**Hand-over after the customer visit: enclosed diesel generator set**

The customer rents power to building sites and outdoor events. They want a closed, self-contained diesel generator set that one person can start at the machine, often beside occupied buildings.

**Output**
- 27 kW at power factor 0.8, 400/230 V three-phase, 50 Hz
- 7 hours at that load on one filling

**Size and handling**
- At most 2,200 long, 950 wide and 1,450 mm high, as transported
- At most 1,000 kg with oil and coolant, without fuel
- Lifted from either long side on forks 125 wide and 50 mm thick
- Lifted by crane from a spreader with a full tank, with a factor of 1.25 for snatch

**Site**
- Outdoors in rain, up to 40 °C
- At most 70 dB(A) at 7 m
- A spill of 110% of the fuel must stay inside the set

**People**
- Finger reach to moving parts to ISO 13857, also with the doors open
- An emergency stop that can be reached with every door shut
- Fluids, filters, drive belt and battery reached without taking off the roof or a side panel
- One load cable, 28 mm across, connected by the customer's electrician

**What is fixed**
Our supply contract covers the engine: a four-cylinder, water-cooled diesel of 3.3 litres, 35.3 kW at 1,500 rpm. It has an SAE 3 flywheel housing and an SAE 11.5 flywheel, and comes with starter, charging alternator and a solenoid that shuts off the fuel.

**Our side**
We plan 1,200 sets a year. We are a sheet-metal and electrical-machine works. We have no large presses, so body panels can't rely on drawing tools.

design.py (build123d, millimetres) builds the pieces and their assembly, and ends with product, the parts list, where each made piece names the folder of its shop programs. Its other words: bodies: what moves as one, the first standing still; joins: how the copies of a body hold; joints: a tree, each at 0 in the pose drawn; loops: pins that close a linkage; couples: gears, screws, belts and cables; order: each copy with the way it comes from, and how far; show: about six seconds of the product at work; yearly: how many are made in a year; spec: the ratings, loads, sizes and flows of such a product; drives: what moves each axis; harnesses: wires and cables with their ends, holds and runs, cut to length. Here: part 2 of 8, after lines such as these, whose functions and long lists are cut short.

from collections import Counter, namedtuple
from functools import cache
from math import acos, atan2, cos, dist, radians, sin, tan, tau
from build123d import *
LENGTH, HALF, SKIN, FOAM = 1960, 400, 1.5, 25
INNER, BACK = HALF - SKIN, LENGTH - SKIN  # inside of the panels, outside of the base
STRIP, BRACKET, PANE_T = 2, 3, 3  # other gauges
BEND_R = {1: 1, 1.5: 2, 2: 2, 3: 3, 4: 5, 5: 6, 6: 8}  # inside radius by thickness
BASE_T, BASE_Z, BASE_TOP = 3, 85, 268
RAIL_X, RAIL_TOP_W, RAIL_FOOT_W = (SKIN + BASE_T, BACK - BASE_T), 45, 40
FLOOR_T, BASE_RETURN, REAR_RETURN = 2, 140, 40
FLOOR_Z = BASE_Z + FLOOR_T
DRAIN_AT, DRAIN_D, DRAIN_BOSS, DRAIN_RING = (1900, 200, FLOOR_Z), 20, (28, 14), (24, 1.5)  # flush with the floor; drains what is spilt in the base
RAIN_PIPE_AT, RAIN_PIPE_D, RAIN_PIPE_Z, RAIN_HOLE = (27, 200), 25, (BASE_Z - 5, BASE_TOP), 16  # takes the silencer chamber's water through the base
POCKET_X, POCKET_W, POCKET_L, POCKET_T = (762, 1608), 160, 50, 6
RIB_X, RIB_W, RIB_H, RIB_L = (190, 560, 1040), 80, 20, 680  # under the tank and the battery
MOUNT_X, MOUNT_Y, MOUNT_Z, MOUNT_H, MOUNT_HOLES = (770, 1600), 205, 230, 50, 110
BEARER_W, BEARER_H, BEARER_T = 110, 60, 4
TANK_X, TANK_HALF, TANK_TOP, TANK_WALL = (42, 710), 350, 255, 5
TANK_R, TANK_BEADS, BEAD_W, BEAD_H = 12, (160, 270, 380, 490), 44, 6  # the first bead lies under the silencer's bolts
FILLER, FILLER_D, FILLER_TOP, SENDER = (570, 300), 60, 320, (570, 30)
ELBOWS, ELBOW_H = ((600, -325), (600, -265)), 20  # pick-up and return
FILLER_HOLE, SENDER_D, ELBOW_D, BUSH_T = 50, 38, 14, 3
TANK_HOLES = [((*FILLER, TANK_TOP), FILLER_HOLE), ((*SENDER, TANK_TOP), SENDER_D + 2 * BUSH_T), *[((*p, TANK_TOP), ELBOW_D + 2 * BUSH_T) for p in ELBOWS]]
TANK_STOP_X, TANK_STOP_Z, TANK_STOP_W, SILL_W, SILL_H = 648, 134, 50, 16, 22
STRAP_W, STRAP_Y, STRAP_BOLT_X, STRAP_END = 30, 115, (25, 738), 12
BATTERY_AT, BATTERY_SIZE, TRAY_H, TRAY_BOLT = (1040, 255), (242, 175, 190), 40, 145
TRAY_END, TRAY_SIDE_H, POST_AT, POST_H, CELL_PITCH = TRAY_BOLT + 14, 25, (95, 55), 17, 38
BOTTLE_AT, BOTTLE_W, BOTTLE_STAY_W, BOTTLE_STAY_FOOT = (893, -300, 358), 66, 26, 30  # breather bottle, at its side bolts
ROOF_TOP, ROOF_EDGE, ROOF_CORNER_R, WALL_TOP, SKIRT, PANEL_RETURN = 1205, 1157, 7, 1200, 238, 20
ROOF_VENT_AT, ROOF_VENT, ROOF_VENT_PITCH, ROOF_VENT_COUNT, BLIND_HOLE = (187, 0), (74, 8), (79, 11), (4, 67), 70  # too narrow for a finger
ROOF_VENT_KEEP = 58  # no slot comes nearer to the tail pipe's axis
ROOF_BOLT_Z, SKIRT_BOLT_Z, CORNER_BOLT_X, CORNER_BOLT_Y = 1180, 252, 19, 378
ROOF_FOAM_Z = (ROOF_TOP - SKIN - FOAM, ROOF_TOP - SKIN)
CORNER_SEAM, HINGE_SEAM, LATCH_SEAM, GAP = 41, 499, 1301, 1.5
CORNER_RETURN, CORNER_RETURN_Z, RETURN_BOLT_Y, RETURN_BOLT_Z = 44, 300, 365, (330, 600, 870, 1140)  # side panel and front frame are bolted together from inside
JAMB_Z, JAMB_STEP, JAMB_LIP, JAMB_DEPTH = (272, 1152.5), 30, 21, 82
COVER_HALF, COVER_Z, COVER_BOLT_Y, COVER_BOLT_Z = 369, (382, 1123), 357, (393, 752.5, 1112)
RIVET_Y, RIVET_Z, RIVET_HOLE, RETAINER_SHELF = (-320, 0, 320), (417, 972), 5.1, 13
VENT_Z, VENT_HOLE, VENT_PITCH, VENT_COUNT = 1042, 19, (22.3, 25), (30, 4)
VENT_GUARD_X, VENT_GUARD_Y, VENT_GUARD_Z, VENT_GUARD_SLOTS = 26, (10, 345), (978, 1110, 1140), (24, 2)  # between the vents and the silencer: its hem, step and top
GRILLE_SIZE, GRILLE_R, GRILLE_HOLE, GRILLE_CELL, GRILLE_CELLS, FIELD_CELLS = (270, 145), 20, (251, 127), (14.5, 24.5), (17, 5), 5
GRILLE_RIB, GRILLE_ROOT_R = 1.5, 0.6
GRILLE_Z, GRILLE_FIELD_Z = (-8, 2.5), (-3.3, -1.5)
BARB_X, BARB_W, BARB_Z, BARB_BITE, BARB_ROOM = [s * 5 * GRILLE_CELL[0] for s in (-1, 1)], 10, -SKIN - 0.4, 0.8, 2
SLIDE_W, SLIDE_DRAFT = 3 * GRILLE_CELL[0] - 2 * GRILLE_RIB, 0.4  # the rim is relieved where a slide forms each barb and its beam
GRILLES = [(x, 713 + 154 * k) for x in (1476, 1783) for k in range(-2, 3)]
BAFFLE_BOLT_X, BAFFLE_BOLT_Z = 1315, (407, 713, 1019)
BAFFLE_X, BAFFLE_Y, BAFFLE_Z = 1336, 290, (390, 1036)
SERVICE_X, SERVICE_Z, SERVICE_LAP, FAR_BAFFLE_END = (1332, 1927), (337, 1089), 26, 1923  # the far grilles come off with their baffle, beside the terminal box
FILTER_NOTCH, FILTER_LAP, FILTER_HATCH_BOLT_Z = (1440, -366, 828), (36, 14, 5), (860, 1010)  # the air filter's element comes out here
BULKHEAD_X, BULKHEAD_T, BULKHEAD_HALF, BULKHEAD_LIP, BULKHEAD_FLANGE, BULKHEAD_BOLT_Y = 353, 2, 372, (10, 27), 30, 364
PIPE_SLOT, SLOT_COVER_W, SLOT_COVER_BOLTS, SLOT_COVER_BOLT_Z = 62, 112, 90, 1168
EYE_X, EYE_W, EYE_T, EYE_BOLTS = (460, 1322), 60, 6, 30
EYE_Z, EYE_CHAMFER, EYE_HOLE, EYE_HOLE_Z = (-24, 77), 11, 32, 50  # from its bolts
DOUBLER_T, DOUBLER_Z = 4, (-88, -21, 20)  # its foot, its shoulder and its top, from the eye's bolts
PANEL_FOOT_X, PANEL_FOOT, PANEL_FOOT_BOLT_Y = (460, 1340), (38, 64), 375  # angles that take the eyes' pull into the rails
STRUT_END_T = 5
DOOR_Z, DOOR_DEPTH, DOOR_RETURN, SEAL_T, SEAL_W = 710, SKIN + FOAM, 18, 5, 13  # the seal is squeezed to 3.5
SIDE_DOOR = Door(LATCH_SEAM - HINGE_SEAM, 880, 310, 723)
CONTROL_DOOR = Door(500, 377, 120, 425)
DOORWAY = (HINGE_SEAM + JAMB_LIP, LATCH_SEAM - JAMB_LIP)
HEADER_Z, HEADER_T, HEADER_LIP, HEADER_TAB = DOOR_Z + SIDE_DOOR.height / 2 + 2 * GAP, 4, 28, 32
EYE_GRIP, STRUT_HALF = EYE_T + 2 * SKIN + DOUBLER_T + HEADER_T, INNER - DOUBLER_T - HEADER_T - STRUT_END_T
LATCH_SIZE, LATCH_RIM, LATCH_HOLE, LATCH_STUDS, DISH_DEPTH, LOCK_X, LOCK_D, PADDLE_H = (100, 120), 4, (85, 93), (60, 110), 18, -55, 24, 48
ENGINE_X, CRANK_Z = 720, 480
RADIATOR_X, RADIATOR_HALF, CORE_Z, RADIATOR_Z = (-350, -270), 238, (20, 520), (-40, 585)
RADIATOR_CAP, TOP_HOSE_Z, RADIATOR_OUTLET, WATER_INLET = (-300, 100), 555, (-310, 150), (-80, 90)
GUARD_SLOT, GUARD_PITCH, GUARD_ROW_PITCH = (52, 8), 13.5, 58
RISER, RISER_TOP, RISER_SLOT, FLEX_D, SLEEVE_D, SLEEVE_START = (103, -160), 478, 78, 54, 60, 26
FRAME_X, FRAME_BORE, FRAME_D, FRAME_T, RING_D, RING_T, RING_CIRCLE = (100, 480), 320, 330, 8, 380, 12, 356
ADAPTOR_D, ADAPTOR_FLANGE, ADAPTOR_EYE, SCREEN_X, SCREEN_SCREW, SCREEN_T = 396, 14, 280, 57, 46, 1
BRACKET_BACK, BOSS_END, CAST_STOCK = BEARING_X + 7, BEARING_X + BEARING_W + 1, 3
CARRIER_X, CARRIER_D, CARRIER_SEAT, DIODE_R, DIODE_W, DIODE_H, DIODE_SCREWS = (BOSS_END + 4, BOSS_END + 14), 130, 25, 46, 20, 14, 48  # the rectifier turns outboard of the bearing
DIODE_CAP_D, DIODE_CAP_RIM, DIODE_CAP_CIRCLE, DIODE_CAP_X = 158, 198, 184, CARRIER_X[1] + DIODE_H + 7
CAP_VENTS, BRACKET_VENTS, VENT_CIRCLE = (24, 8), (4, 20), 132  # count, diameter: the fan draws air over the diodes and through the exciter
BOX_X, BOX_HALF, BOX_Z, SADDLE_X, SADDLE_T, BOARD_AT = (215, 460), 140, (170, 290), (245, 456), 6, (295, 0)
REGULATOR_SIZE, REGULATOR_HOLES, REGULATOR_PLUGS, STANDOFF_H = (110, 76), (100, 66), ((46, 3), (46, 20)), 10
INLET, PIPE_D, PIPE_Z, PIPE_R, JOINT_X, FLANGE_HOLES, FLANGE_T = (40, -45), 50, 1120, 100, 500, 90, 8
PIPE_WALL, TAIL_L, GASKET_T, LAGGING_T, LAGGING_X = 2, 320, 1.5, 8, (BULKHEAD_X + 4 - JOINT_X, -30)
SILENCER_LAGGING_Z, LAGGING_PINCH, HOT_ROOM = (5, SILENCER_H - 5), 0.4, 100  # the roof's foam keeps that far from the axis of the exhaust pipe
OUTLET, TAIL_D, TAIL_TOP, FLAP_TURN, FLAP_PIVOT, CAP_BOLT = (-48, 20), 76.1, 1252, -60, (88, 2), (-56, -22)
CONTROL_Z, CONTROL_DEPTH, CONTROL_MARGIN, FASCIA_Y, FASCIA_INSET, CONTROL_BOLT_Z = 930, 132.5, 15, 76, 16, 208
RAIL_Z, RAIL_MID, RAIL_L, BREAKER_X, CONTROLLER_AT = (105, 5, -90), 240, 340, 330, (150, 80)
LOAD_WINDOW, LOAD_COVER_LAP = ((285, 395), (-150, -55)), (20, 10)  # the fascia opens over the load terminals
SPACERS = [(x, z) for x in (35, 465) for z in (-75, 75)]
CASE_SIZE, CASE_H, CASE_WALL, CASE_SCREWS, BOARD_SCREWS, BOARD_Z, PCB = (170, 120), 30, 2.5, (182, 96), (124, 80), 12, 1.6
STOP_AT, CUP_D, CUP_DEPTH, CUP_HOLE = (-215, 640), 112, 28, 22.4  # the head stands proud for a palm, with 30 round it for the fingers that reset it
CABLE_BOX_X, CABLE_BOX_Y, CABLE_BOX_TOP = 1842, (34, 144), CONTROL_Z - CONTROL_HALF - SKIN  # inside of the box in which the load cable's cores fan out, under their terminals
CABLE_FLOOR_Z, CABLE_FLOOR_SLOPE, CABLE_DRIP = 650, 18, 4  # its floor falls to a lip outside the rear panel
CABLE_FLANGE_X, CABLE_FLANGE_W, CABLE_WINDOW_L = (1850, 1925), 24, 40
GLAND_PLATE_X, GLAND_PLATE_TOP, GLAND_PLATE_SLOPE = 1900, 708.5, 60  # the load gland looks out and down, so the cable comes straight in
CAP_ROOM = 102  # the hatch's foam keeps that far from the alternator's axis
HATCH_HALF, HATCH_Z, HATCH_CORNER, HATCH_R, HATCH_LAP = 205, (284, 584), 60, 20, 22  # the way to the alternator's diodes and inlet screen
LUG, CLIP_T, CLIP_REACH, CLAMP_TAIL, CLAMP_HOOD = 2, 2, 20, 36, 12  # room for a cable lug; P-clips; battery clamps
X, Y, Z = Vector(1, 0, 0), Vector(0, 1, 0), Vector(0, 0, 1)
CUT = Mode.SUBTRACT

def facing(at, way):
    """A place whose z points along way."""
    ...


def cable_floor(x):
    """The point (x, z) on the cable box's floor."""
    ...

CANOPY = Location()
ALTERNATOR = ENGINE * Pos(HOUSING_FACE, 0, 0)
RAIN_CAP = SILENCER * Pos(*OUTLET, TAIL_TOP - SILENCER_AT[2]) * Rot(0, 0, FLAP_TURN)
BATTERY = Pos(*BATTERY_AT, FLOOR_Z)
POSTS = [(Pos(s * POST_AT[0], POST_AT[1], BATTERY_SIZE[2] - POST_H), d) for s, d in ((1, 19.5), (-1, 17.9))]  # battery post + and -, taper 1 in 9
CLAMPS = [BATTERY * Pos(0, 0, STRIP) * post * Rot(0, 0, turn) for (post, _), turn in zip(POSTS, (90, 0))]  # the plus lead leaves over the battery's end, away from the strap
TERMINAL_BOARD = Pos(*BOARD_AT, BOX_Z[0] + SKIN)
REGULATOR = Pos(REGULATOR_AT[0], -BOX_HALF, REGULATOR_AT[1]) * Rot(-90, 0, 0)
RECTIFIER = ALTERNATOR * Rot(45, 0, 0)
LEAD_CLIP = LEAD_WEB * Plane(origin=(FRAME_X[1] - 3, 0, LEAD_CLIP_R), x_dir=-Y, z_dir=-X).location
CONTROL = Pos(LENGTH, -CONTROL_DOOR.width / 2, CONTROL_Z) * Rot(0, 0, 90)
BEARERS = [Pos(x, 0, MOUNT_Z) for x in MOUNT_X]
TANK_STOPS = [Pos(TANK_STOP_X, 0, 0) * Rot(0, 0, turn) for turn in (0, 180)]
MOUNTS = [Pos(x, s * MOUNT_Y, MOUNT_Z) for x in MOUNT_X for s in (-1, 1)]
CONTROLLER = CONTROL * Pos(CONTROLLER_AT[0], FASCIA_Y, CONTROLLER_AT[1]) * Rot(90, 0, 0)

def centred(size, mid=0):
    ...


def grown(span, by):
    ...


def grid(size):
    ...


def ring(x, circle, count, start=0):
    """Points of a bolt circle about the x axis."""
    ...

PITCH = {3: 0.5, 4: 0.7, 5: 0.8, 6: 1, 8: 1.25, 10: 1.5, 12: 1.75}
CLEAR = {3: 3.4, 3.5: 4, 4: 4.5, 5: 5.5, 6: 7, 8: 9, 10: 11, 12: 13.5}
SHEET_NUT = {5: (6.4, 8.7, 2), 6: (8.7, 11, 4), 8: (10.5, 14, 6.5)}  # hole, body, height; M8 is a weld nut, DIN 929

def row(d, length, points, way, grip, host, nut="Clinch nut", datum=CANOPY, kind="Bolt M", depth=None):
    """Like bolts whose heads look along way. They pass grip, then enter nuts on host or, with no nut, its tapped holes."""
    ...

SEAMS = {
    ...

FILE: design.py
    "frame front": [row(8, 25, ring(FRAME_X[0] + RING_T, RING_CIRCLE, 8, 22.5), X, RING_T, "Adaptor-1", None, ALTERNATOR, depth=ADAPTOR_FLANGE)],
    "frame rear": [row(8, 25, ring(FRAME_X[1] + RING_T + SCREEN_T, RING_CIRCLE, 8, 22.5), X, RING_T + SCREEN_T, "Rear frame ring-1", None, ALTERNATOR, depth=RING_T)],
    "screens": [row(5, 10, [(SCREEN_X, ADAPTOR_D / 2 + SCREEN_T, 0)], Y, SCREEN_T, "Adaptor-1", None, ALTERNATOR * Rot(turn + s * SCREEN_SCREW, 0, 0), depth=9)
                for turn in (0, 180) for s in (-1, 1)],
    "diodes": [row(5, 10, [(CARRIER_X[1] + 3, y, z) for y, z in grid((DIODE_SCREWS, 2 * DIODE_R))], X, 3, "Diode carrier-1", None, RECTIFIER, depth=10)],
    "diode cap": [row(5, 10, ring(BRACKET_BACK + SKIN, DIODE_CAP_CIRCLE, 4, 45), X, SKIN, "End bracket-1", None, ALTERNATOR, depth=10)],
    "lead clip": [row(6, 12, [(0, 0, CLIP_T)], Z, CLIP_T, "End bracket-1", None, ALTERNATOR * LEAD_CLIP, depth=RING_T + 3)],
    "terminal board": [row(5, 16, [(s * 67, 0, 10) for s in (-1, 1)], Z, 10 + SKIN, "Terminal box-1", datum=ALTERNATOR * TERMINAL_BOARD)],
    "terminal lid": [row(5, 10, [(sum(BOX_X) / 2 + x, y, BOX_Z[1] + SKIN) for x, y in grid((160, 2 * BOX_HALF - 24))], Z, 2 * SKIN, "Terminal box-1", datum=ALTERNATOR)],
    "regulator": [row(3, 6, [(*p, STANDOFF_H + PCB) for p in grid(REGULATOR_HOLES)], Z, PCB, None, None, ALTERNATOR * REGULATOR, "Pan screw M")],
    "control box": [row(6, 12, [(x, 0, s * CONTROL_BOLT_Z) for x in (70, 250, 430) for s in (-1, 1)], -Y, 2 * SKIN, "Control box-1", datum=CONTROL)],
    "cable box": [row(6, 12, [(x, y, CABLE_BOX_TOP - SKIN) for x in grown(CABLE_FLANGE_X, -12) for y in grown(CABLE_BOX_Y, CABLE_FLANGE_W - 10)], -Z, 2 * SKIN, "Control box-1")],
    "rails": [row(5, 10, [(RAIL_MID + s * (RAIL_L / 2 - 10), CONTROL_DEPTH - 1, z) for z in RAIL_Z for s in (-1, 1)], -Y, 1 + SKIN, "Control box-1", datum=CONTROL, kind="Pan screw M")],
    "spacers": [row(5, 10, [(x, CONTROL_DEPTH + SKIN, z) for x, z in SPACERS], Y, SKIN, None, None, CONTROL)],
    "fascia": [row(5, 10, [(x, FASCIA_Y, z) for x, z in SPACERS], -Y, SKIN, None, None, CONTROL, "Pan screw M")],
    "load cover": [row(5, 10, [(x, FASCIA_Y - SKIN, sum(LOAD_WINDOW[1]) / 2) for x in grown(LOAD_WINDOW[0], LOAD_COVER_LAP[0] / 2)], -Y, 2 * SKIN, "Fascia-1", datum=CONTROL)],
    "controller": [row(3.5, 9.5, [(*p, -SKIN) for p in grid(CASE_SCREWS)], -Z, SKIN, None, None, CONTROLLER, "Tapping screw ")],
    "controller board": [row(3.5, 9.5, [(*p, BOARD_Z - PCB) for p in grid(BOARD_SCREWS)], -Z, PCB, None, None, CONTROLLER, "Tapping screw ")],
}
ROWS = [r for rows in SEAMS.values() for r in rows]
JACK_HOLES = ring(FRAME_X[1] + RING_T, RING_CIRCLE, 2)  # two of its own bolts draw the end bracket off
BRACKET_VENT_HOLES = ring(BRACKET_BACK, VENT_CIRCLE, BRACKET_VENTS[0], 45)


# ---------------------------------------------------------------- features, added to the part that is being built
def across(axis, at):
    """The sketch plane square to an axis: (y, z) across X, (x, z) across Y, (x, y) across Z."""
    return Plane.YZ.offset(at) if axis == X else Plane.XZ.offset(-at) if axis == Y else Plane.XY.offset(at)


def prism(axis, face, span, mode=Mode.ADD):
    extrude(across(axis, span[0]) * face, amount=span[1] - span[0], dir=axis, mode=mode)


def rounded(points, radii):
    """Edges along points, each corner rounded by its radius."""
    points = [Vector(p) for p in points]
    edges, last = [], points[0]
    for a, b, c, r in zip(points, points[1:], points[2:], radii):
        come, go = (b - a).normalized(), (c - b).normalized()
        back = r * tan(radians(come.get_angle(go)) / 2)
        edges.append(Edge.make_line(last, b - come * back))
        last = b + go * back
        if r:
            edges.append(Edge.make_tangent_arc(b - come * back, come, last))
    return [*edges, Edge.make_line(last, points[-1])]


def polygon(outline, r):
    """A face with corners of radius r."""
    start = (Vector(outline[0]) + Vector(outline[-1])) / 2
    return Face(Wire(rounded([start, *outline, start], [r] * len(outline))))


def plate(axis, outline, span, r=0, mode=Mode.ADD):
    prism(axis, polygon(outline, r), span, mode)


def fold(axis, line, t, span, r=None):
    """Folded sheet: t thick to the left of line, with bends of inside radius r, extruded."""
    r, line = r or BEND_R[t], [Vector(p) for p in line]
    lefts = [Z.cross(b - a).normalized() for a, b in zip(line, line[1:])]
    other = [p + (a + b) * (t / (1 + a.dot(b))) for p, a, b in zip(line, [lefts[0], *lefts], [*lefts, lefts[-1]])]
    inward = [a.cross(b).Z > 0 for a, b in zip(lefts, lefts[1:])]
    edges = [*rounded(line, [r + t * i for i in inward]), Edge.make_line(line[-1], other[-1]),
             *rounded(other, [r + t * (not i) for i in inward]), Edge.make_line(line[0], other[0])]
    prism(axis, Face(Wire(edges)), span)


def wrap(wheels, grow=0):
    """The face inside a band drawn tight round wheels (u, v, radius), listed anticlockwise."""
    def rim(wheel, angle):
        return wheel[0] + (wheel[2] + grow) * cos(angle), wheel[1] + (wheel[2] + grow) * sin(angle)

    pairs = list(zip(wheels, wheels[1:] + wheels[:1]))
    leave = [atan2(b[1] - a[1], b[0] - a[0]) - acos((a[2] - b[2]) / dist(a[:2], b[:2])) for a, b in pairs]
    edges = []
    for (a, b), come, go in zip(pairs, leave[-1:] + leave, leave):
        edges += [Edge.make_three_point_arc(rim(a, come), rim(a, come + (go - come) % tau / 2), rim(a, go)), Edge.make_line(rim(a, go), rim(b, go))]
    return Face(Wire(edges))


def block(xs, ys, zs, r=0, along=None, mode=Mode.ADD):
    """A box between limits, with its edges (or those along one axis) rounded."""
    spans = (xs, ys, zs)
    with BuildPart(mode=Mode.PRIVATE) as box:
        with Locations(Vector(*(sum(span) / 2 for span in spans))):
            Box(*(abs(b - a) for a, b in spans))
        if r:
            fillet(box.edges().filter_by(along) if along else box.edges(), r)
    add(box.part, mode=mode)


def rods(points, way, d, length, mode=Mode.ADD):
    """Round bosses, or holes, from each point along way."""
    with BuildSketch(*[Plane(origin=p, z_dir=way) for p in points]) as circles:
        Circle(d / 2)
    extrude(circles.sketch, amount=length, mode=mode)


def hexagons(points, way, flats, length):
    with BuildSketch(*[Plane(origin=p, z_dir=way) for p in points]) as heads:
        RegularPolygon(flats / 2, 6, major_radius=False)
    extrude(heads.sketch, amount=length)


def turned(profile, at=(0, 0, 0), way=Z, mode=Mode.ADD):
    """A profile of (radius, length) revolved about way."""
    section = facing(at, way) * Face(Wire.make_polygon([(r, 0, h) for r, h in profile]))
    revolve(section, Axis(at, way), mode=mode)


def pipe(points, d, r, bore=0, mode=Mode.ADD):
    """A pipe or hose through points, with bends of centre-line radius r."""
    mouth = Plane(origin=points[0], z_dir=Vector(points[1]) - Vector(points[0]))
    section = Face(Wire.make_circle(d / 2, mouth), [Wire.make_circle(bore / 2, mouth)] if bore else [])
    sweep(section, Wire(rounded(points, [r] * len(points))), mode=mode)


def drill(seams, datum, hole):
    """Cuts hole(row) = (diameter, start under the head, length) at each bolt of the seams."""
    tools = []
    for r in [r for seam in seams for r in SEAMS[seam]]:
        d, start, length = hole(r)
        tools += [datum.inverse() * seat * Pos(0, 0, -start - length) * Solid.make_cylinder(d / 2, length) for seat in r.seats]
    add(tools, mode=CUT)


def clear_holes(*seams, datum=CANOPY):
    drill(seams, datum, lambda r: (CLEAR[r.d], -1, r.grip + 2))


def nut_holes(*seams, datum=CANOPY):
    drill(seams, datum, lambda r: (SHEET_NUT[r.d][0], -1, r.grip + 2))


def tap_drill(d):
    return round(d - PITCH[d] + 0.01, 1)


def bend_zone(t):
    """How far a square bend reaches into the sheet from its outside corner, with half a millimetre to spare."""
    return t + BEND_R[t] + 0.5


def tapped_holes(*seams, datum=CANOPY):
    drill(seams, datum, lambda r: (r.d, r.grip - 0.5, r.depth + 0.5))


def floor_edges(part, z):
    """The edges of the level faces at that height."""
    return part.faces().filter_by(Plane.XY).filter_by_position(Axis.Z, z - 0.01, z + 0.01).edges()


def mirrored(piece):
    with BuildPart() as other:
        add(piece)
        mirror(about=Plane.XZ, mode=Mode.REPLACE)
    return other.part


# ---------------------------------------------------------------- base
@cache
def make_near_rail():
    with BuildPart() as rail:
        fold(X, [(RAIL_TOP_W - INNER, BASE_TOP), (-INNER, BASE_TOP), (-INNER, BASE_Z), (RAIL_FOOT_W - INNER, BASE_Z)], BASE_T, RAIL_X)
        clear_holes("base front", "base rear", "corner skirt", "side skirt", "tank stops")
        nut_holes("mid skirt", "post foot", "grille skirt", "duct floor", "panel feet")
    return rail.part


def make_far_rail():
    return mirrored(make_near_rail())


def make_base_floor():
    with BuildPart() as floor:
        block(RAIL_X, centred(2 * (INNER - RAIL_FOOT_W)), (BASE_Z, FLOOR_Z))
        rods([DRAIN_AT], -Z, DRAIN_BOSS[0] + 0.2, FLOOR_T, CUT)
        rods([(*RAIN_PIPE_AT, FLOOR_Z)], -Z, RAIN_PIPE_D + 0.2, FLOOR_T, CUT)
    return floor.part


def make_base_front():
    """Its returns are bolted to the rails, and a weld along floor and rails makes the base tight."""
    side, plate_x = INNER - BASE_T, (SKIN, SKIN + BASE_T)
    with BuildPart() as end:
        fold(Z, [(BASE_RETURN, side), (SKIN, side), (SKIN, -side), (BASE_RETURN, -side)], BASE_T, (BASE_Z + 7, BASE_TOP - 7))
        block(plate_x, centred(2 * side - 15), (BASE_Z, BASE_TOP))
        block(plate_x, centred(2 * INNER), (BASE_Z, BASE_Z + 5.5))  # closes the rails' corners
        nut_holes("base front", "front skirt", "corner skirt", "side skirt")
    return end.part


def make_base_rear():
    side, plate_x = INNER - BASE_T, (BACK - BASE_T, BACK)
    with BuildPart() as end:
        fold(Y, [(BACK, BASE_Z), (BACK, BASE_TOP), (BACK - RAIL_FOOT_W, BASE_TOP)], BASE_T, centred(2 * (INNER - RAIL_TOP_W) - 1))
        fold(Z, [(BACK - REAR_RETURN, -side), (BACK, -side), (BACK, side), (BACK - REAR_RETURN, side)], BASE_T, (BASE_Z + 7, SKIRT))
        block(plate_x, centred(2 * side - 15), (BASE_Z, BASE_TOP - 8))
        block(plate_x, centred(2 * INNER), (BASE_Z, BASE_Z + 5.5))  # closes the rails' corners
        nut_holes("base rear", "rear skirt", "earth")
    return end.part


def make_drain_boss():
    (spigot, length), bore = DRAIN_BOSS, DRAIN_D / 2
    with BuildPart() as boss:
        turned([(bore, 0), (spigot / 2, 0), (spigot / 2, FLOOR_T), (spigot / 2 + 4, FLOOR_T), (spigot / 2 + 4, length), (bore, length)])
    return boss.part


def make_rain_pipe():
    with BuildPart() as tube:
        with BuildSketch(across(Z, RAIN_PIPE_Z[0])):
            Circle(RAIN_PIPE_D / 2)
            Circle(RAIN_PIPE_D / 2 - PIPE_WALL, mode=CUT)
        extrude(amount=RAIN_PIPE_Z[1] - RAIN_PIPE_Z[0])
    return tube.part


def make_drain_ring():
    with BuildPart() as washer:
        with BuildSketch():
            Circle(DRAIN_RING[0] / 2)
            Circle(DRAIN_D / 2 + 0.1, mode=CUT)
        extrude(amount=DRAIN_RING[1])
        chamfer(washer.edges(), 0.1)
    return washer.part


def make_drain_plug():
    with BuildPart() as plug:
        turned([(0, -14), (DRAIN_D / 2, -14), (DRAIN_D / 2, 0), (12.5, 0), (12.5, 4), (0, 4)])
        with BuildSketch(plug.faces().sort_by(Axis.Z)[-1]):
            RegularPolygon(5, 6, major_radius=False)
        extrude(amount=-7.5, mode=CUT)
    return plug.part


def make_fork_pocket():
    """A loop of flat bar, which is also a foot."""
    half = POCKET_W / 2
    with BuildPart() as pocket:
        fold(Y, [(-half, BASE_Z), (-half, 0), (half, 0), (half, BASE_Z)], POCKET_T, centred(POCKET_L))  # tighter bends would crack
    return pocket.part


def make_floor_rib():
    half = RIB_W / 2
    with BuildPart() as rib:
        fold(Y, [(-half, 0), (-half, -RIB_H), (half, -RIB_H), (half, 0)], FLOOR_T, centred(RIB_L))
    return rib.part


def make_bearer():
    half = BEARER_W / 2
    with BuildPart() as bearer:
        fold(Y, [(half, -BEARER_H), (half, 0), (-half, 0), (-half, -BEARER_H)], BEARER_T, centred(2 * (INNER - BASE_T)))
        nut_holes("mount base", "clips", "tank straps", datum=BEARERS[0])
    return bearer.part


def make_door_sill():
    with BuildPart() as sill:
        fold(X, [(0, SILL_H), (0, 0), (SILL_W, 0)], STRIP, centred(SIDE_DOOR.width - 2 * JAMB_LIP - 4))
    return sill.part


def tank_body(inset):
    """The tank's outside, or the room inside a wall of that thickness. Beads run across top and bottom."""
    bead = [(-BEAD_W / 2, 0), (2 * BEAD_H - BEAD_W / 2, BEAD_H), (BEAD_W / 2 - 2 * BEAD_H, BEAD_H), (BEAD_W / 2, 0)]
    skin = [(TANK_X[0], 0), *[(x + u, v) for x in TANK_BEADS for u, v in bead], (TANK_X[1], 0)]
    with BuildSketch() as section:
        add(polygon([(x, FLOOR_Z + v) for x, v in skin] + [(x, TANK_TOP - v) for x, v in skin[::-1]], TANK_R + 2))
        if inset:
            offset(amount=-inset)
    with BuildPart() as body:
        prism(Y, section.sketch, centred(2 * (TANK_HALF - inset)))
        fillet([edge for side in body.faces().filter_by(Plane.XZ) for edge in side.edges()], TANK_R - inset)
    return body.part


def make_fuel_tank():
    outside, room = tank_body(0), tank_body(TANK_WALL)
    with BuildPart() as tank:
        add(outside)
        add(room, mode=CUT)
        for place, d in TANK_HOLES:
            rods([place], -Z, d, TANK_WALL, CUT)
    return tank.part


def make_tank_strap():
    (front, back), (first, last) = TANK_X, grown(STRAP_BOLT_X, STRAP_END)
    with BuildPart() as strap:
        fold(Y, [(first, MOUNT_Z), (front, MOUNT_Z), (front, TANK_TOP), (back, TANK_TOP), (back, MOUNT_Z), (last, MOUNT_Z)], STRIP, centred(STRAP_W))
        clear_holes("tank straps", datum=Pos(0, STRAP_Y, 0))
    return strap.part


def make_strap_ledge():
    wall, under = SKIN + BASE_T + BRACKET, MOUNT_Z - BRACKET
    with BuildPart() as ledge:
        fold(Y, [(wall, under - STRAP_W), (wall, under), (STRAP_BOLT_X[0] + STRAP_END, under)], BRACKET, centred(2 * STRAP_Y + STRAP_W))
        nut_holes("tank straps")
    return ledge.part


def make_tank_stop():
    """Stands on the floor and keeps the tank from sliding sideways."""
    wall, face, top = BASE_T - INNER, -TANK_HALF - 1, TANK_STOP_Z + 20
    with BuildPart() as stop:
        fold(X, [(face, FLOOR_Z), (face, top), (wall, top), (wall, TANK_STOP_Z - STRAP_END)], STRIP, centred(TANK_STOP_W))
        nut_holes("tank stops", datum=TANK_STOPS[0])
    return stop.part


def make_filler_neck():
    high, spigot = FILLER_TOP - TANK_TOP, FILLER_HOLE / 2 - 0.2
    with BuildPart() as neck:
        turned([(21, -TANK_WALL), (spigot, -TANK_WALL), (spigot, 0), (37, 0), (37, 4), (FILLER_D / 2, 7), (FILLER_D / 2, high), (24, high), (24, 10), (21, 4)])
    return neck.part


def make_fuel_cap():
    with BuildPart() as cap:
        turned([(0, 0), (FILLER_D / 2, 0), (FILLER_D / 2, -18), (36, -18), (36, 3), (33, 6), (0, 6)])
        block(centred(60), centred(10), (6, 18), 3, Axis.Z)
    return cap.part


def tank_bush(d):
    """The shank of that diameter spreads it in the tank's wall."""
    bore, seat = d / 2 - 0.4, d / 2 + BUSH_T
    with BuildPart() as bush:
        turned([(bore, BUSH_T), (seat + 2, BUSH_T), (seat + 2, 0), (seat, 0), (seat, -TANK_WALL), (seat + 0.8, -TANK_WALL), (seat - 1, -9), (bore, -9)])
    return bush.part


def make_tank_elbow():
    with BuildPart() as elbow:
        turned([(0, -155), (4, -155), (4, -16), (ELBOW_D / 2, -10), (ELBOW_D / 2, BUSH_T), (0, BUSH_T)])
        hexagons([(0, 0, BUSH_T)], Z, 17, ELBOW_H + 5)
        rods([(0, 0, ELBOW_H)], X, 8, 40)
        rods([(0, 0, -155)], Z, 6, 158 + ELBOW_H, CUT)
        rods([(0, 0, ELBOW_H)], X, 5, 40, CUT)
    return elbow.part


def make_level_sender():
    with BuildPart() as sender:
        turned([(0, -150), (15, -150), (15, -125), (6, -125), (6, -13), (SENDER_D / 2 - 1, -13), (SENDER_D / 2, -10), (SENDER_D / 2, BUSH_T), (30, BUSH_T), (30, 7),
                (16, 14), (0, 14)])
    return sender.part


def make_mount():
    with BuildPart() as mount:
        prism(Z, wrap([(0, -MOUNT_HOLES / 2, 14), (0, 0, 42), (0, MOUNT_HOLES / 2, 14), (0, 0, 42)]), (0, 3))
        turned([(0, 3), (38, 3), (33, 28), (40, 28), (40, 42), (32, MOUNT_H), (0, MOUNT_H)])
        clear_holes("mount base", datum=MOUNTS[0])
        tapped_holes("mount top", datum=MOUNTS[0])
    return mount.part


def make_battery_tray():
    end, side, top = BATTERY_SIZE[0] / 2 + STRIP + 0.3, BATTERY_SIZE[1] / 2 + STRIP + 0.3, TRAY_H - STRIP
    with BuildPart() as tray:
        fold(Y, [(-TRAY_END, top), (-end, top), (-end, 0), (end, 0), (end, top), (TRAY_END, top)], STRIP, centred(2 * side - 10))
        fold(X, [(-side, TRAY_SIDE_H), (-side, 0), (side, 0), (side, TRAY_SIDE_H)], STRIP, centred(2 * end - 10))
        nut_holes("battery", datum=BATTERY)
    return tray.part


def make_battery_strap():
    end, top = BATTERY_SIZE[0] / 2 + 1, STRIP + BATTERY_SIZE[2] - POST_H
    with BuildPart() as strap:
        fold(Y, [(-TRAY_END, TRAY_H), (-end, TRAY_H), (-end, top), (end, top), (end, TRAY_H), (TRAY_END, TRAY_H)], STRIP, centred(STRAP_W))
        clear_holes("battery", datum=BATTERY)
    return strap.part


def battery_post(d, at=(0, 0, 0), mode=Mode.ADD):
    turned([(0, 0), (d / 2, 0), (d / 2 - POST_H / 18, POST_H), (0, POST_H)], at, mode=mode)


def make_battery():
    length, width, top = *BATTERY_SIZE[:2], BATTERY_SIZE[2] - POST_H
    with BuildPart() as battery:
        block(centred(length - 6), centred(width - 6), (0, top), 4, Axis.Z)
        for zs in ((0, 19), (top - 24, top)):  # hold-down ledge and lid
            block(centred(length), centred(width), zs, 4)
        with BuildSketch(across(Z, top)):  # the cells' plugs
            with Locations((0, -POST_AT[1])), GridLocations(CELL_PITCH, 0, 6, 1):
                Circle(12)
        extrude(amount=2)
        for place, d in POSTS:
            battery_post(d, place.position)
    return battery.part


def post_clamp(d):
    with BuildPart() as clamp:
        rods([(0, 0, 1)], Z, 28, 14)
        block(centred(16), (-CLAMP_TAIL, 30), (1, 15), 3, Axis.X)
        block(centred(2), (0, 30), (1, 15), mode=CUT)
        battery_post(d, mode=CUT)
        clear_holes("posts", datum=CLAMPS[0])
        tapped_holes("posts", datum=CLAMPS[0])
    return clamp.part


def make_post_cover():
    """Its lip snaps under the clamp, and its hood reaches over the lead's insulation."""
    with BuildPart() as cover:
        block((-17, 20), (-CLAMP_TAIL - CLAMP_HOOD, 33), (0, 20), 6, Axis.Z)
        fillet(cover.faces().sort_by(Axis.Z)[-1].edges(), 3)
        rods([(0, 0, 0)], Z, 26.8, 1, CUT)
        rods([(0, 0, 1)], Z, 28, POST_H - 1, CUT)
        block(centred(16), (-CLAMP_TAIL - CLAMP_HOOD, 30), (0, 15), mode=CUT)
        block((-10, 17), (14, 30.5), (0, POST_H), mode=CUT)  # room for the pinch bolt
    return cover.part


def make_bottle_stay():
    with BuildPart() as stay:
        fold(Y, [(BOTTLE_W / 2, 12), (BOTTLE_W / 2, FLOOR_Z - BOTTLE_AT[2]), (BOTTLE_W / 2 + BOTTLE_STAY_FOOT, FLOOR_Z - BOTTLE_AT[2])], BRACKET, centred(BOTTLE_STAY_W))
        clear_holes("bottle", datum=Pos(*BOTTLE_AT))
    return stay.part


def make_breather_bottle_head():
    with BuildPart() as head:
        block(centred(BOTTLE_W), centred(44), (-14, -6), 8, Axis.Z)
        block(centred(BOTTLE_W), centred(30), (-6, 14), 5, Axis.Y)
        block(centred(26), centred(44), (-6, 14), 4, Axis.Z)
        hexagons([(0, -22, 4)], -Y, 11, 5)  # plug of the second inlet
        rods([(0, 0, 14)], Z, 17, 28)
        rods([(0, 0, -14)], Z, 12, 56, CUT)
        rods([(0, 16, -14)], Z, 6, 28, CUT)  # vent
        tapped_holes("bottle", datum=Pos(*BOTTLE_AT))
    return head.part


def make_breather_bottle():
    with BuildPart() as bottle:
        block(centred(BOTTLE_W - 2), centred(48), (-150, -14), 9)
        block(centred(BOTTLE_W - 7), centred(43), (-147.5, -16.5), 6.5, mode=CUT)
        block(centred(24), (-10, 20), (-22, -14), mode=CUT)
    return bottle.part


# ---------------------------------------------------------------- canopy
def trim_flange(xs, ys, span=JAMB_Z):
    """Cuts a flange and its bend away where the panel laps over the base and under the roof."""
    block(xs, ys, (0, span[0]), mode=CUT)
    block(xs, ys, (span[1], ROOF_TOP), mode=CUT)


def skirt(xs, side):
    """Carries the skin on to the seam, under a trimmed flange."""
    block(xs, (side * HALF, side * INNER), (SKIRT, JAMB_Z[0] - 2))


def trim_return(way):
    """A return at the corner seam clears base and roof, and is narrower beside the bulkhead's pan; way points along its panel."""
    xs = (CORNER_SEAM, CORNER_SEAM + way * 4.5)
    trim_flange(xs, centred(2 * HALF), (JAMB_Z[0], ROOF_EDGE + 3))
    block(xs, centred(2 * (HALF - PANEL_RETURN)), (0, CORNER_RETURN_Z), mode=CUT)


def make_front_frame():
    seam = CORNER_SEAM
    with BuildPart() as frame:
        fold(Z, [(seam, HALF - CORNER_RETURN), (seam, HALF), (0, HALF), (0, -HALF), (seam, -HALF), (seam, CORNER_RETURN - HALF)], SKIN, (SKIRT, WALL_TOP))
        trim_return(-1)
        for side in (-1, 1):
            skirt((seam - 10, seam - 0.5), side)
        block((0, SKIN), centred(2 * COVER_BOLT_Y - 30), (COVER_BOLT_Z[0] + 12, COVER_BOLT_Z[2] - 14), 4, Axis.X, CUT)
        clear_holes("front skirt", "corner skirt")
        nut_holes("cover", "roof front", "corner post")
    return frame.part

def make_front_cover():
    with BuildPart() as cover:
        with BuildSketch(across(X, -SKIN)):
            with Locations((0, sum(COVER_Z) / 2)):
                RectangleRounded(2 * COVER_HALF, COVER_Z[1] - COVER_Z[0], 3)
            with Locations((0, VENT_Z)), GridLocations(*VENT_PITCH, *VENT_COUNT):
                Rectangle(VENT_HOLE, VENT_HOLE, mode=CUT)
            with Locations([(y, z) for y in RIVET_Y for z in RIVET_Z]):
                Circle(RIVET_HOLE / 2, mode=CUT)
        extrude(amount=SKIN)
        clear_holes("cover")
    return cover.part


def make_lining_retainer():
    with BuildPart() as retainer:
        fold(Y, [(FOAM, RETAINER_SHELF), (0, RETAINER_SHELF), (0, -10)], SKIN, centred(2 * RIVET_Y[2] + 26))
        rods([(0, y, 0) for y in RIVET_Y], X, RIVET_HOLE, SKIN, CUT)
    return retainer.part


def make_vent_guard():
    """Stops a finger that passes the cover's vents; hot metal lies over 20 behind its slots, as ISO 13857 asks."""
    (hem, step, top), face = VENT_GUARD_Z, VENT_GUARD_X
    with BuildPart() as guard:
        fold(Y, [(SKIN, top), (SKIN, step), (face, step), (face, hem)], STRIP, VENT_GUARD_Y)
        with BuildSketch(across(X, face)):
            with Locations((sum(VENT_GUARD_Y) / 2, VENT_Z)), GridLocations(GUARD_PITCH, GUARD_ROW_PITCH, *VENT_GUARD_SLOTS):
                SlotOverall(*GUARD_SLOT, rotation=90)
        extrude(amount=STRIP, mode=CUT)
    return guard.part


def jamb(seam, way):
    """The folds of a door post, from the skin inward; way points into the doorway."""
    edge, lip = seam - way * GAP, seam + way * JAMB_LIP
    return [(edge, -HALF), (edge, JAMB_STEP - HALF), (lip, JAMB_STEP - HALF), (lip, JAMB_DEPTH - HALF)]


@cache
def make_near_side_panel():
    """Bolted along its foot and its front return; a flange under the roof stiffens its top as far as the lifting eye."""
    seam, edge, header, knee = CORNER_SEAM, HINGE_SEAM - GAP, EYE_X[0] - EYE_W / 2 - 7, WALL_TOP - 2 * bend_zone(SKIN)
    with BuildPart() as panel:
        fold(Z, [(seam, CORNER_RETURN - HALF), (seam, -HALF), *jamb(HINGE_SEAM, 1)], SKIN, (SKIRT, WALL_TOP))
        trim_return(1)
        trim_flange((edge - 4.5, LENGTH), (-HALF, 0))
        skirt((seam + 0.5, edge), -1)
        block((seam, header), (-HALF, 0), (knee, ROOF_TOP), mode=CUT)
        fold(X, [(PANEL_RETURN - HALF, WALL_TOP), (-HALF, WALL_TOP), (-HALF, knee)], SKIN, (seam + 4.5, header - 3))
        clear_holes("side skirt", "mid skirt", "post foot", "front eyes", "corner post")
        nut_holes("hinge post", "headers")
    return panel.part


def make_far_side_panel():
    return mirrored(make_near_side_panel())


def rear_side_panel():
    """The near panel from the latch post to the rear corner, with the holes that both sides have."""
    edge = LATCH_SEAM + GAP
    fold(Z, [*jamb(LATCH_SEAM, -1)[::-1], (BACK, -HALF), (BACK, 38 - HALF)], SKIN, (SKIRT, WALL_TOP))
    trim_flange((0, edge + 4.5), (-HALF, 0))
    trim_flange((BACK - 4.5, BACK), (-HALF, 0), (JAMB_Z[0], WALL_TOP))
    block((edge - 5, edge + 5), (-HALF, -INNER), (SKIRT, BASE_TOP - 1))  # ears for the bolts that carry the lifting load
    block((edge - 15, edge + 5), (-HALF, -INNER), (ROOF_EDGE + 2, WALL_TOP))
    clear_holes("post foot", "grille skirt", "rear eyes")
    nut_holes("rear corner", "roof side", "headers")


def grille_holes(span):
    with BuildSketch() as holes:
        with Locations(GRILLES):
            RectangleRounded(*GRILLE_HOLE, 2)
    prism(Y, holes.sketch, span, CUT)


def make_near_grille_panel():
    with BuildPart() as panel:
        rear_side_panel()
        grille_holes((-HALF, -INNER))
        clear_holes("baffle front")
    return panel.part


def make_far_grille_panel():
    with BuildPart() as panel:
        rear_side_panel()
        mirror(about=Plane.XZ, mode=Mode.REPLACE)
        block(SERVICE_X, (INNER, HALF), SERVICE_Z, HATCH_R, Axis.Y, CUT)
        nut_holes("service hatch")
    return panel.part


def make_service_hatch():
    with BuildPart() as hatch:
        block(grown(SERVICE_X, SERVICE_LAP), (HALF, HALF + SKIN), grown(SERVICE_Z, SERVICE_LAP), 5, Axis.Y)
        grille_holes((HALF, HALF + SKIN))
        clear_holes("service hatch")
    return hatch.part


def make_grille():
    """Its rim lies on z = 0; the egg-crate reaches through the panel and snaps behind it. Each barb sits on a beam, cut free of rim and ribs."""
    (wide, high), side, rim, (back, front) = GRILLE_CELL, GRILLE_HOLE[1] / 2, GRILLE_SIZE[1] / 2, GRILLE_Z
    cells = [place for place in GridLocations(*GRILLE_CELL, *GRILLE_CELLS) if abs(place.position.Y) > high / 2 or abs(place.position.X) > FIELD_CELLS * wide / 2]
    root, wall = side - 1.2, (GRILLE_CELLS[1] * high - GRILLE_RIB) / 2
    barb = [(root, BARB_Z), (side + BARB_BITE, BARB_Z), (side + BARB_BITE, BARB_Z - 1), (side - 0.05, back + 2), (root, back + 2)]
    with BuildPart() as grille:
        with BuildSketch():
            RectangleRounded(*GRILLE_SIZE, GRILLE_R)
        extrude(amount=front, taper=10)
        with BuildSketch():
            RectangleRounded(GRILLE_HOLE[0] - 2 * GRILLE_ROOT_R, GRILLE_HOLE[1] - 2 * GRILLE_ROOT_R, 2)
        extrude(amount=back, taper=1)
        fillet(grille.faces().filter_by(Plane.XY).sort_by(Axis.Z)[1].inner_wires().edges(), GRILLE_ROOT_R)  # its toe centres the grille in the panel's hole
        for x in BARB_X:
            for s in (-1, 1):
                plate(X, [(s * y, z) for y, z in barb], centred(BARB_W, x))
                fillet(grille.edges(Select.NEW), 0.5)
                plate(X, [(s * side, 0), (s * rim, 0), (s * rim, SLIDE_DRAFT)], centred(SLIDE_W, x), mode=CUT)
        with BuildPart(mode=Mode.PRIVATE) as cell:
            with BuildSketch(Plane.XY.offset(back)):
                RectangleRounded(wide - GRILLE_RIB, high - GRILLE_RIB, GRILLE_RIB / 3)
            extrude(amount=front - back, taper=1)
        with Locations(cells):
            add(cell.part, mode=CUT)
        with BuildSketch(Plane.XY.offset(back)):  # room for the beams to bend
            with Locations([(x, s * (wall - BARB_ROOM / 2)) for x in BARB_X for s in (-1, 1)]):
                Rectangle(2 * wide, BARB_ROOM)
        extrude(amount=-back, taper=1, mode=CUT)
        for x in BARB_X:
            for s in (-1, 1):
                block(centred(SLIDE_W, x), (s * (wall - 1), s * side), (BARB_Z, 0), mode=CUT)
        for z, floor in zip(GRILLE_Z, GRILLE_FIELD_Z):  # the sunk field in the middle
            with BuildSketch(Plane.XY.offset(z)):
                RectangleRounded(FIELD_CELLS * wide - GRILLE_RIB, high - GRILLE_RIB, GRILLE_RIB / 3)
            extrude(amount=floor - z, taper=1, mode=CUT)
            fillet(floor_edges(grille, floor), GRILLE_RIB / 4)
        turned([(0, back), (1.9, back), (2, GRILLE_FIELD_Z[0]), (0, GRILLE_FIELD_Z[0])])  # stub of the sprue
    return grille.part


def make_near_inlet_baffle():
    x, y, z = FILTER_NOTCH
    with BuildPart() as baffle:
        fold(Z, [(BAFFLE_BOLT_X - 9, -INNER), (BAFFLE_X, -INNER), (BAFFLE_X, -BAFFLE_Y), (BACK - SKIN, -BAFFLE_Y), (BACK - SKIN, -BAFFLE_Y - 34)], SKIN, BAFFLE_Z)
        block((0, x), (y, 0), (z, WALL_TOP), mode=CUT)
        nut_holes("baffle front", "baffle rear", "clips", "filter hatch")
    return baffle.part


def make_far_inlet_baffle():
    """Welded to the service hatch, and passes the panel's opening with it."""
    with BuildPart() as baffle:
        fold(Z, [(FAR_BAFFLE_END, HALF), (FAR_BAFFLE_END, BAFFLE_Y), (BAFFLE_X, BAFFLE_Y), (BAFFLE_X, HALF)], SKIN, BAFFLE_Z)
    return baffle.part


def make_filter_hatch():
    (x, y, z), (along, out, down), face, side = FILTER_NOTCH, FILTER_LAP, BAFFLE_X - SKIN, SKIN - BAFFLE_Y
    with BuildPart() as hatch:
        fold(Z, [(face, y - out), (face, side), (x + along, side)], SKIN, (z - down, BAFFLE_Z[1]))
        clear_holes("filter hatch")
    return hatch.part


@cache
def make_near_door_header():
    """Closes the doorway's top and is the strut between two lifting eyes. Its tabs are bolted to the jambs, which so keep the eyes from tilting."""
    step, lip, zone, ends = JAMB_STEP - HALF, HEADER_Z - HEADER_LIP, bend_zone(HEADER_T), grown(EYE_X, EYE_W / 2 + 5)
    with BuildPart() as header:
        fold(X, [(DOUBLER_T - INNER, WALL_TOP), (DOUBLER_T - INNER, HEADER_Z), (step, HEADER_Z), (step, lip)], HEADER_T, ends)
        for xs in zip(ends, grown(DOORWAY, -zone)):
            block(xs, (step - zone, 0), (lip, WALL_TOP), mode=CUT)
        fold(Z, [(DOORWAY[0], step + HEADER_TAB), (DOORWAY[0], step), (DOORWAY[1], step), (DOORWAY[1], step + HEADER_TAB)], HEADER_T, (lip, HEADER_Z + HEADER_T - zone))
        nut_holes("front eyes")
        clear_holes("headers", "rear eyes")
    return header.part


def make_far_door_header():
    return mirrored(make_near_door_header())


def hatch_outline(grow):
    """One corner is cut off, round the stop button."""
    side, (low, top) = HATCH_HALF - HATCH_R, grown(HATCH_Z, -HATCH_R)
    return wrap([(*p, HATCH_R) for p in ((-side, low), (side, low), (side, top), (HATCH_CORNER - side, top), (-side, top - HATCH_CORNER))], grow)


def make_rear_hatch():
    with BuildPart() as hatch:
        prism(X, hatch_outline(HATCH_LAP), (LENGTH, LENGTH + SKIN))
        clear_holes("rear hatch")
    return hatch.part


def make_rear_panel():
    with BuildPart() as panel:
        block((BACK, LENGTH), centred(2 * HALF - 8), (SKIRT, WALL_TOP), 3, Axis.X)
        block((BACK, LENGTH), centred(CONTROL_DOOR.width + 2 * GAP), centred(CONTROL_DOOR.height + 4 * GAP, CONTROL_Z), 2, Axis.X, CUT)
        rods([(BACK, *STOP_AT)], X, CUP_D, SKIN, CUT)
        prism(X, hatch_outline(0), (BACK, LENGTH), CUT)
        block((BACK, LENGTH), grown(CABLE_BOX_Y, 0.5), (cable_floor(LENGTH + CABLE_DRIP)[1] - 2, GLAND_PLATE_TOP), mode=CUT)
        clear_holes("rear skirt", "rear corner", "baffle rear", "control box")
        nut_holes("roof rear", "hinge post", "rear hatch")
    return panel.part


def roof_vents():
    """The middles of the slots over the silencer chamber, but for those at the tail pipe."""
    xs, ys = [[mid + pitch * (k - (count - 1) / 2) for k in range(count)] for mid, pitch, count in zip(ROOF_VENT_AT, ROOF_VENT_PITCH, ROOF_VENT_COUNT)]
    return [(x, y) for x in xs for y in ys if any(abs(v - tail) > ROOF_VENT_KEEP + size / 2 for v, tail, size in zip((x, y), RAIN_CAP.position, ROOF_VENT))]


def make_roof():
    side, ends, zone = HALF + SKIN, (-SKIN, LENGTH + SKIN), bend_zone(SKIN)
    with BuildPart() as roof:
        fold(X, [(side, ROOF_EDGE), (side, ROOF_TOP), (-side, ROOF_TOP), (-side, ROOF_EDGE)], SKIN, (ends[0] + zone, ends[1] - zone))
        fold(Y, [(ends[1], ROOF_EDGE), (ends[1], ROOF_TOP), (ends[0], ROOF_TOP), (ends[0], ROOF_EDGE)], SKIN, centred(2 * (side - zone)))
        for s in (-1, 1):  # the flanges run on to close the corners
            block(ends, (s * HALF, s * side), (ROOF_EDGE, ROOF_TOP - zone))
        for xs in ((ends[0], 0), (LENGTH, ends[1])):
            block(xs, centred(2 * HALF - 1.4), (ROOF_EDGE, ROOF_TOP - zone))
        fillet(roof.edges().group_by(Axis.Z)[0].group_by(SortBy.LENGTH)[0], ROOF_CORNER_R)
        with BuildSketch(across(Z, ROOF_TOP)):
            with Locations((RAIN_CAP.position.X, RAIN_CAP.position.Y)):
                Circle(TAIL_D / 2 + 5)
            with Locations(roof_vents()):  # hot air outlet
                Rectangle(*ROOF_VENT)
            with Locations((ENGINE_X + RADIATOR_CAP[0], RADIATOR_CAP[1])):  # over the radiator cap
                Circle(BLIND_HOLE / 2)
        extrude(amount=-SKIN, mode=CUT)
        clear_holes("roof front", "roof side", "roof rear", "roof top", "front eyes", "rear eyes")
    return roof.part


def make_blind_grommet():
    r = BLIND_HOLE / 2
    with BuildPart() as grommet:
        turned([(0, 0), (r - 4, 0), (r - 4, -5), (r, -5), (r + 1, -SKIN), (r, -SKIN), (r, 0), (r + 6, 0), (r + 4, 2.5), (0, 2.5)])
    return grommet.part


def make_bulkhead():
    """Back wall and floor of the silencer chamber. The floor is a pan for rain and condensate."""  # its corners are welded shut
    top, (front, lip), zone = ROOF_TOP - SKIN - BULKHEAD_T, BULKHEAD_LIP, bend_zone(BULKHEAD_T)
    side, rim = BULKHEAD_HALF + zone, BASE_TOP + lip
    with BuildPart() as wall:
        fold(Y, [(front, rim), (front, BASE_TOP), (BULKHEAD_X, BASE_TOP), (BULKHEAD_X, top), (BULKHEAD_X + BULKHEAD_FLANGE, top)], BULKHEAD_T, centred(2 * BULKHEAD_HALF))
        fold(X, [(-side, rim), (-side, BASE_TOP), (side, BASE_TOP), (side, rim)], BULKHEAD_T, grown((front, BULKHEAD_X), -zone))
        rods([(*RAIN_PIPE_AT, BASE_TOP)], Z, RAIN_HOLE, BULKHEAD_T, CUT)
        block(centred(10, BULKHEAD_X), centred(2 * RADIATOR_HALF - 34), [CRANK_Z + z for z in CORE_Z], 10, Axis.X, CUT)
        block(centred(80, BULKHEAD_X), centred(PIPE_SLOT, RISER[1]), (PIPE_Z - PIPE_SLOT / 2, ROOF_TOP + 40), 30, Axis.X, CUT)
        clear_holes("duct floor")
        nut_holes("roof top", "silencer foot", "silencer stay", "slot cover")
    return wall.part


def make_slot_cover():
    """Shuts the bulkhead over the exhaust pipe, so that the hot air can't come back."""
    with BuildPart() as cover:
        with BuildSketch(across(X, BULKHEAD_X - BULKHEAD_T)) as outline:
            with Locations((RISER[1], PIPE_Z)):
                Rectangle(SLOT_COVER_W, WALL_TOP - PIPE_Z, align=(Align.CENTER, Align.MIN))
                Circle(PIPE_SLOT / 2, mode=CUT)
            fillet(outline.vertices(), 3)
        extrude(amount=-SKIN)
        clear_holes("slot cover")
    return cover.part


def make_lifting_eye():
    half = [(EYE_W / 2, EYE_Z[0]), (EYE_W / 2, EYE_Z[1] - EYE_CHAMFER), (EYE_W / 2 - EYE_CHAMFER, EYE_Z[1])]
    with BuildPart() as eye:
        plate(Y, half + [(-x, z) for x, z in half[::-1]], centred(EYE_T), 5)
        rods([(0, -EYE_T / 2, EYE_HOLE_Z)], Y, EYE_HOLE, EYE_T, CUT)
        rods([(x, -EYE_T / 2, 0) for x in centred(EYE_BOLTS)], Y, CLEAR[8], EYE_T, CUT)
    return eye.part


def make_eye_doubler():
    """Spreads the eye's pull into the panel; its shoulder clears the latch post."""
    (foot, shoulder, top), half, post = DOUBLER_Z, EYE_W / 2, -EYE_BOLTS / 2
    with BuildPart() as doubler:
        plate(Y, [(half, foot), (half, top), (-half, top), (-half, shoulder), (post, shoulder), (post, foot)], centred(DOUBLER_T), 5)
        rods([(x, -DOUBLER_T / 2, 0) for x in centred(EYE_BOLTS)], Y, CLEAR[8], DOUBLER_T, CUT)
    return doubler.part


def make_panel_foot():
    wide, high = PANEL_FOOT
    with BuildPart() as foot:
        fold(X, [(-INNER, BASE_TOP + high), (-INNER, BASE_TOP), (wide - INNER, BASE_TOP)], DOUBLER_T, centred(EYE_W))
        clear_holes("panel feet", datum=Pos(PANEL_FOOT_X[0], 0, 0))
    return foot.part


def make_lifting_strut():
    """Rests on the headers and takes the inward pull of slings on the rear eyes; the bulkhead does so for the front ones."""
    (front, back), low = centred(EYE_W, EYE_X[1]), HEADER_Z + HEADER_T
    with BuildPart() as strut:
        fold(Y, [(back, low), (back, WALL_TOP), (front, WALL_TOP), (front, low)], BRACKET, centred(2 * STRUT_HALF))
    return strut.part


def make_strut_end():
    with BuildPart() as end:
        block(centred(EYE_W + 2 * BRACKET), centred(STRUT_END_T), (HEADER_Z + bend_zone(HEADER_T) - ROOF_BOLT_Z, WALL_TOP - ROOF_BOLT_Z), 3, Axis.Y)
        rods([(x, -STRUT_END_T / 2, 0) for x in centred(EYE_BOLTS)], Y, SHEET_NUT[8][0], STRUT_END_T, CUT)
    return end.part


def foam(xs, ys, zs):
    with BuildPart() as pad:
        block(xs, ys, zs)
    return pad.part


def make_roof_lining():
    with BuildPart() as lining:
        block((470, EYE_X[1] - EYE_W / 2 - 8), centred(2 * HALF - 70), ROOF_FOAM_Z)
        block((0, ENGINE_X + RISER[0] + HOT_ROOM), centred(2 * HOT_ROOM, RISER[1]), ROOF_FOAM_Z, 20, Axis.Z, CUT)  # bare over the exhaust
    return lining.part


def make_rear_roof_lining():
    return foam((EYE_X[1] + EYE_W / 2 + 8, LENGTH - 12), centred(2 * HALF - 70), ROOF_FOAM_Z)


def make_side_lining():
    return foam((CORNER_SEAM + 8, EYE_X[0] - EYE_BOLTS / 2 - 5), centred(FOAM), (BASE_TOP + PANEL_FOOT[1] + 6, JAMB_Z[1]))


def make_cover_lining():
    return foam((0, FOAM), centred(2 * RIVET_Y[2] + 26), (RIVET_Z[0] + RETAINER_SHELF, RIVET_Z[1] - RETAINER_SHELF))


def make_baffle_lining():
    """One shape for both sides, notched for the filter's hatch."""
    with BuildPart() as lining:
        block((BAFFLE_X + 4, FAR_BAFFLE_END - 4), centred(FOAM), BAFFLE_Z)
        block((0, FILTER_NOTCH[0] + FILTER_LAP[0]), centred(FOAM), (FILTER_NOTCH[2], WALL_TOP), 20, Axis.Y, CUT)
    return lining.part


def make_rear_lining():
    with BuildPart() as lining:
        prism(X, hatch_outline(-5), (LENGTH - FOAM, LENGTH))
        prism(X, wrap([(0, z, CAP_ROOM) for z in (CRANK_Z, HATCH_Z[1])]), (LENGTH - FOAM, LENGTH), CUT)
    return lining.part


def make_radiator_seal():
    """The radiator squeezes it by a third."""
    with BuildPart() as seal:
        xs = (BULKHEAD_X - ENGINE_X, BULKHEAD_X - ENGINE_X + FOAM)
        block(xs, centred(2 * RADIATOR_HALF + 16), (CORE_Z[0] - 25, CORE_Z[1] + 25))
        block(xs, centred(2 * RADIATOR_HALF - 34), CORE_Z, 10, Axis.X, CUT)
    return seal.part


# ---------------------------------------------------------------- doors
def door_pan(door):
    """Skin with four flanges. The seal lies on the returns of two, and on ledges welded to the others."""  # corners and seams are filled with sealer
    near, far, top, deep, zone = GAP, door.width - GAP, door.height / 2, DOOR_DEPTH, bend_zone(SKIN)
    fold(Z, [(near + DOOR_RETURN, deep), (near, deep), (near, 0), (far, 0), (far, deep), (far - DOOR_RETURN, deep)], SKIN, centred(door.height - 2 * zone))
    fold(X, [(deep, top), (0, top), (0, -top), (deep, -top)], SKIN, grown((near, far), -zone))
    block(centred(LATCH_HOLE[0], door.latch_x), (0, SKIN), centred(LATCH_HOLE[1]), 8, Axis.Y, CUT)
    prism(Y, wrap([(door.latch_x + x, 0, LOCK_D / 2 + 1) for x in (LOCK_X, 0)]), (0, SKIN), CUT)
    rods([(door.latch_x + x, 0, z) for x, z in grid(LATCH_STUDS)], Y, CLEAR[5], SKIN, CUT)


def seal_ledge(door):
    with BuildPart() as ledge:
        block(grown((0, door.width), -GAP - DOOR_RETURN - 0.2), (DOOR_DEPTH - SKIN, DOOR_DEPTH), centred(DOOR_RETURN - SKIN))
    return ledge.part


def door_foam(door):
    block((38, door.width - 21), (SKIN, DOOR_DEPTH), centred(door.height - 2 * (DOOR_RETURN + GAP)))
    block((door.latch_x + LOCK_X - 30, door.width), (SKIN, DOOR_DEPTH), centred(144), mode=CUT)
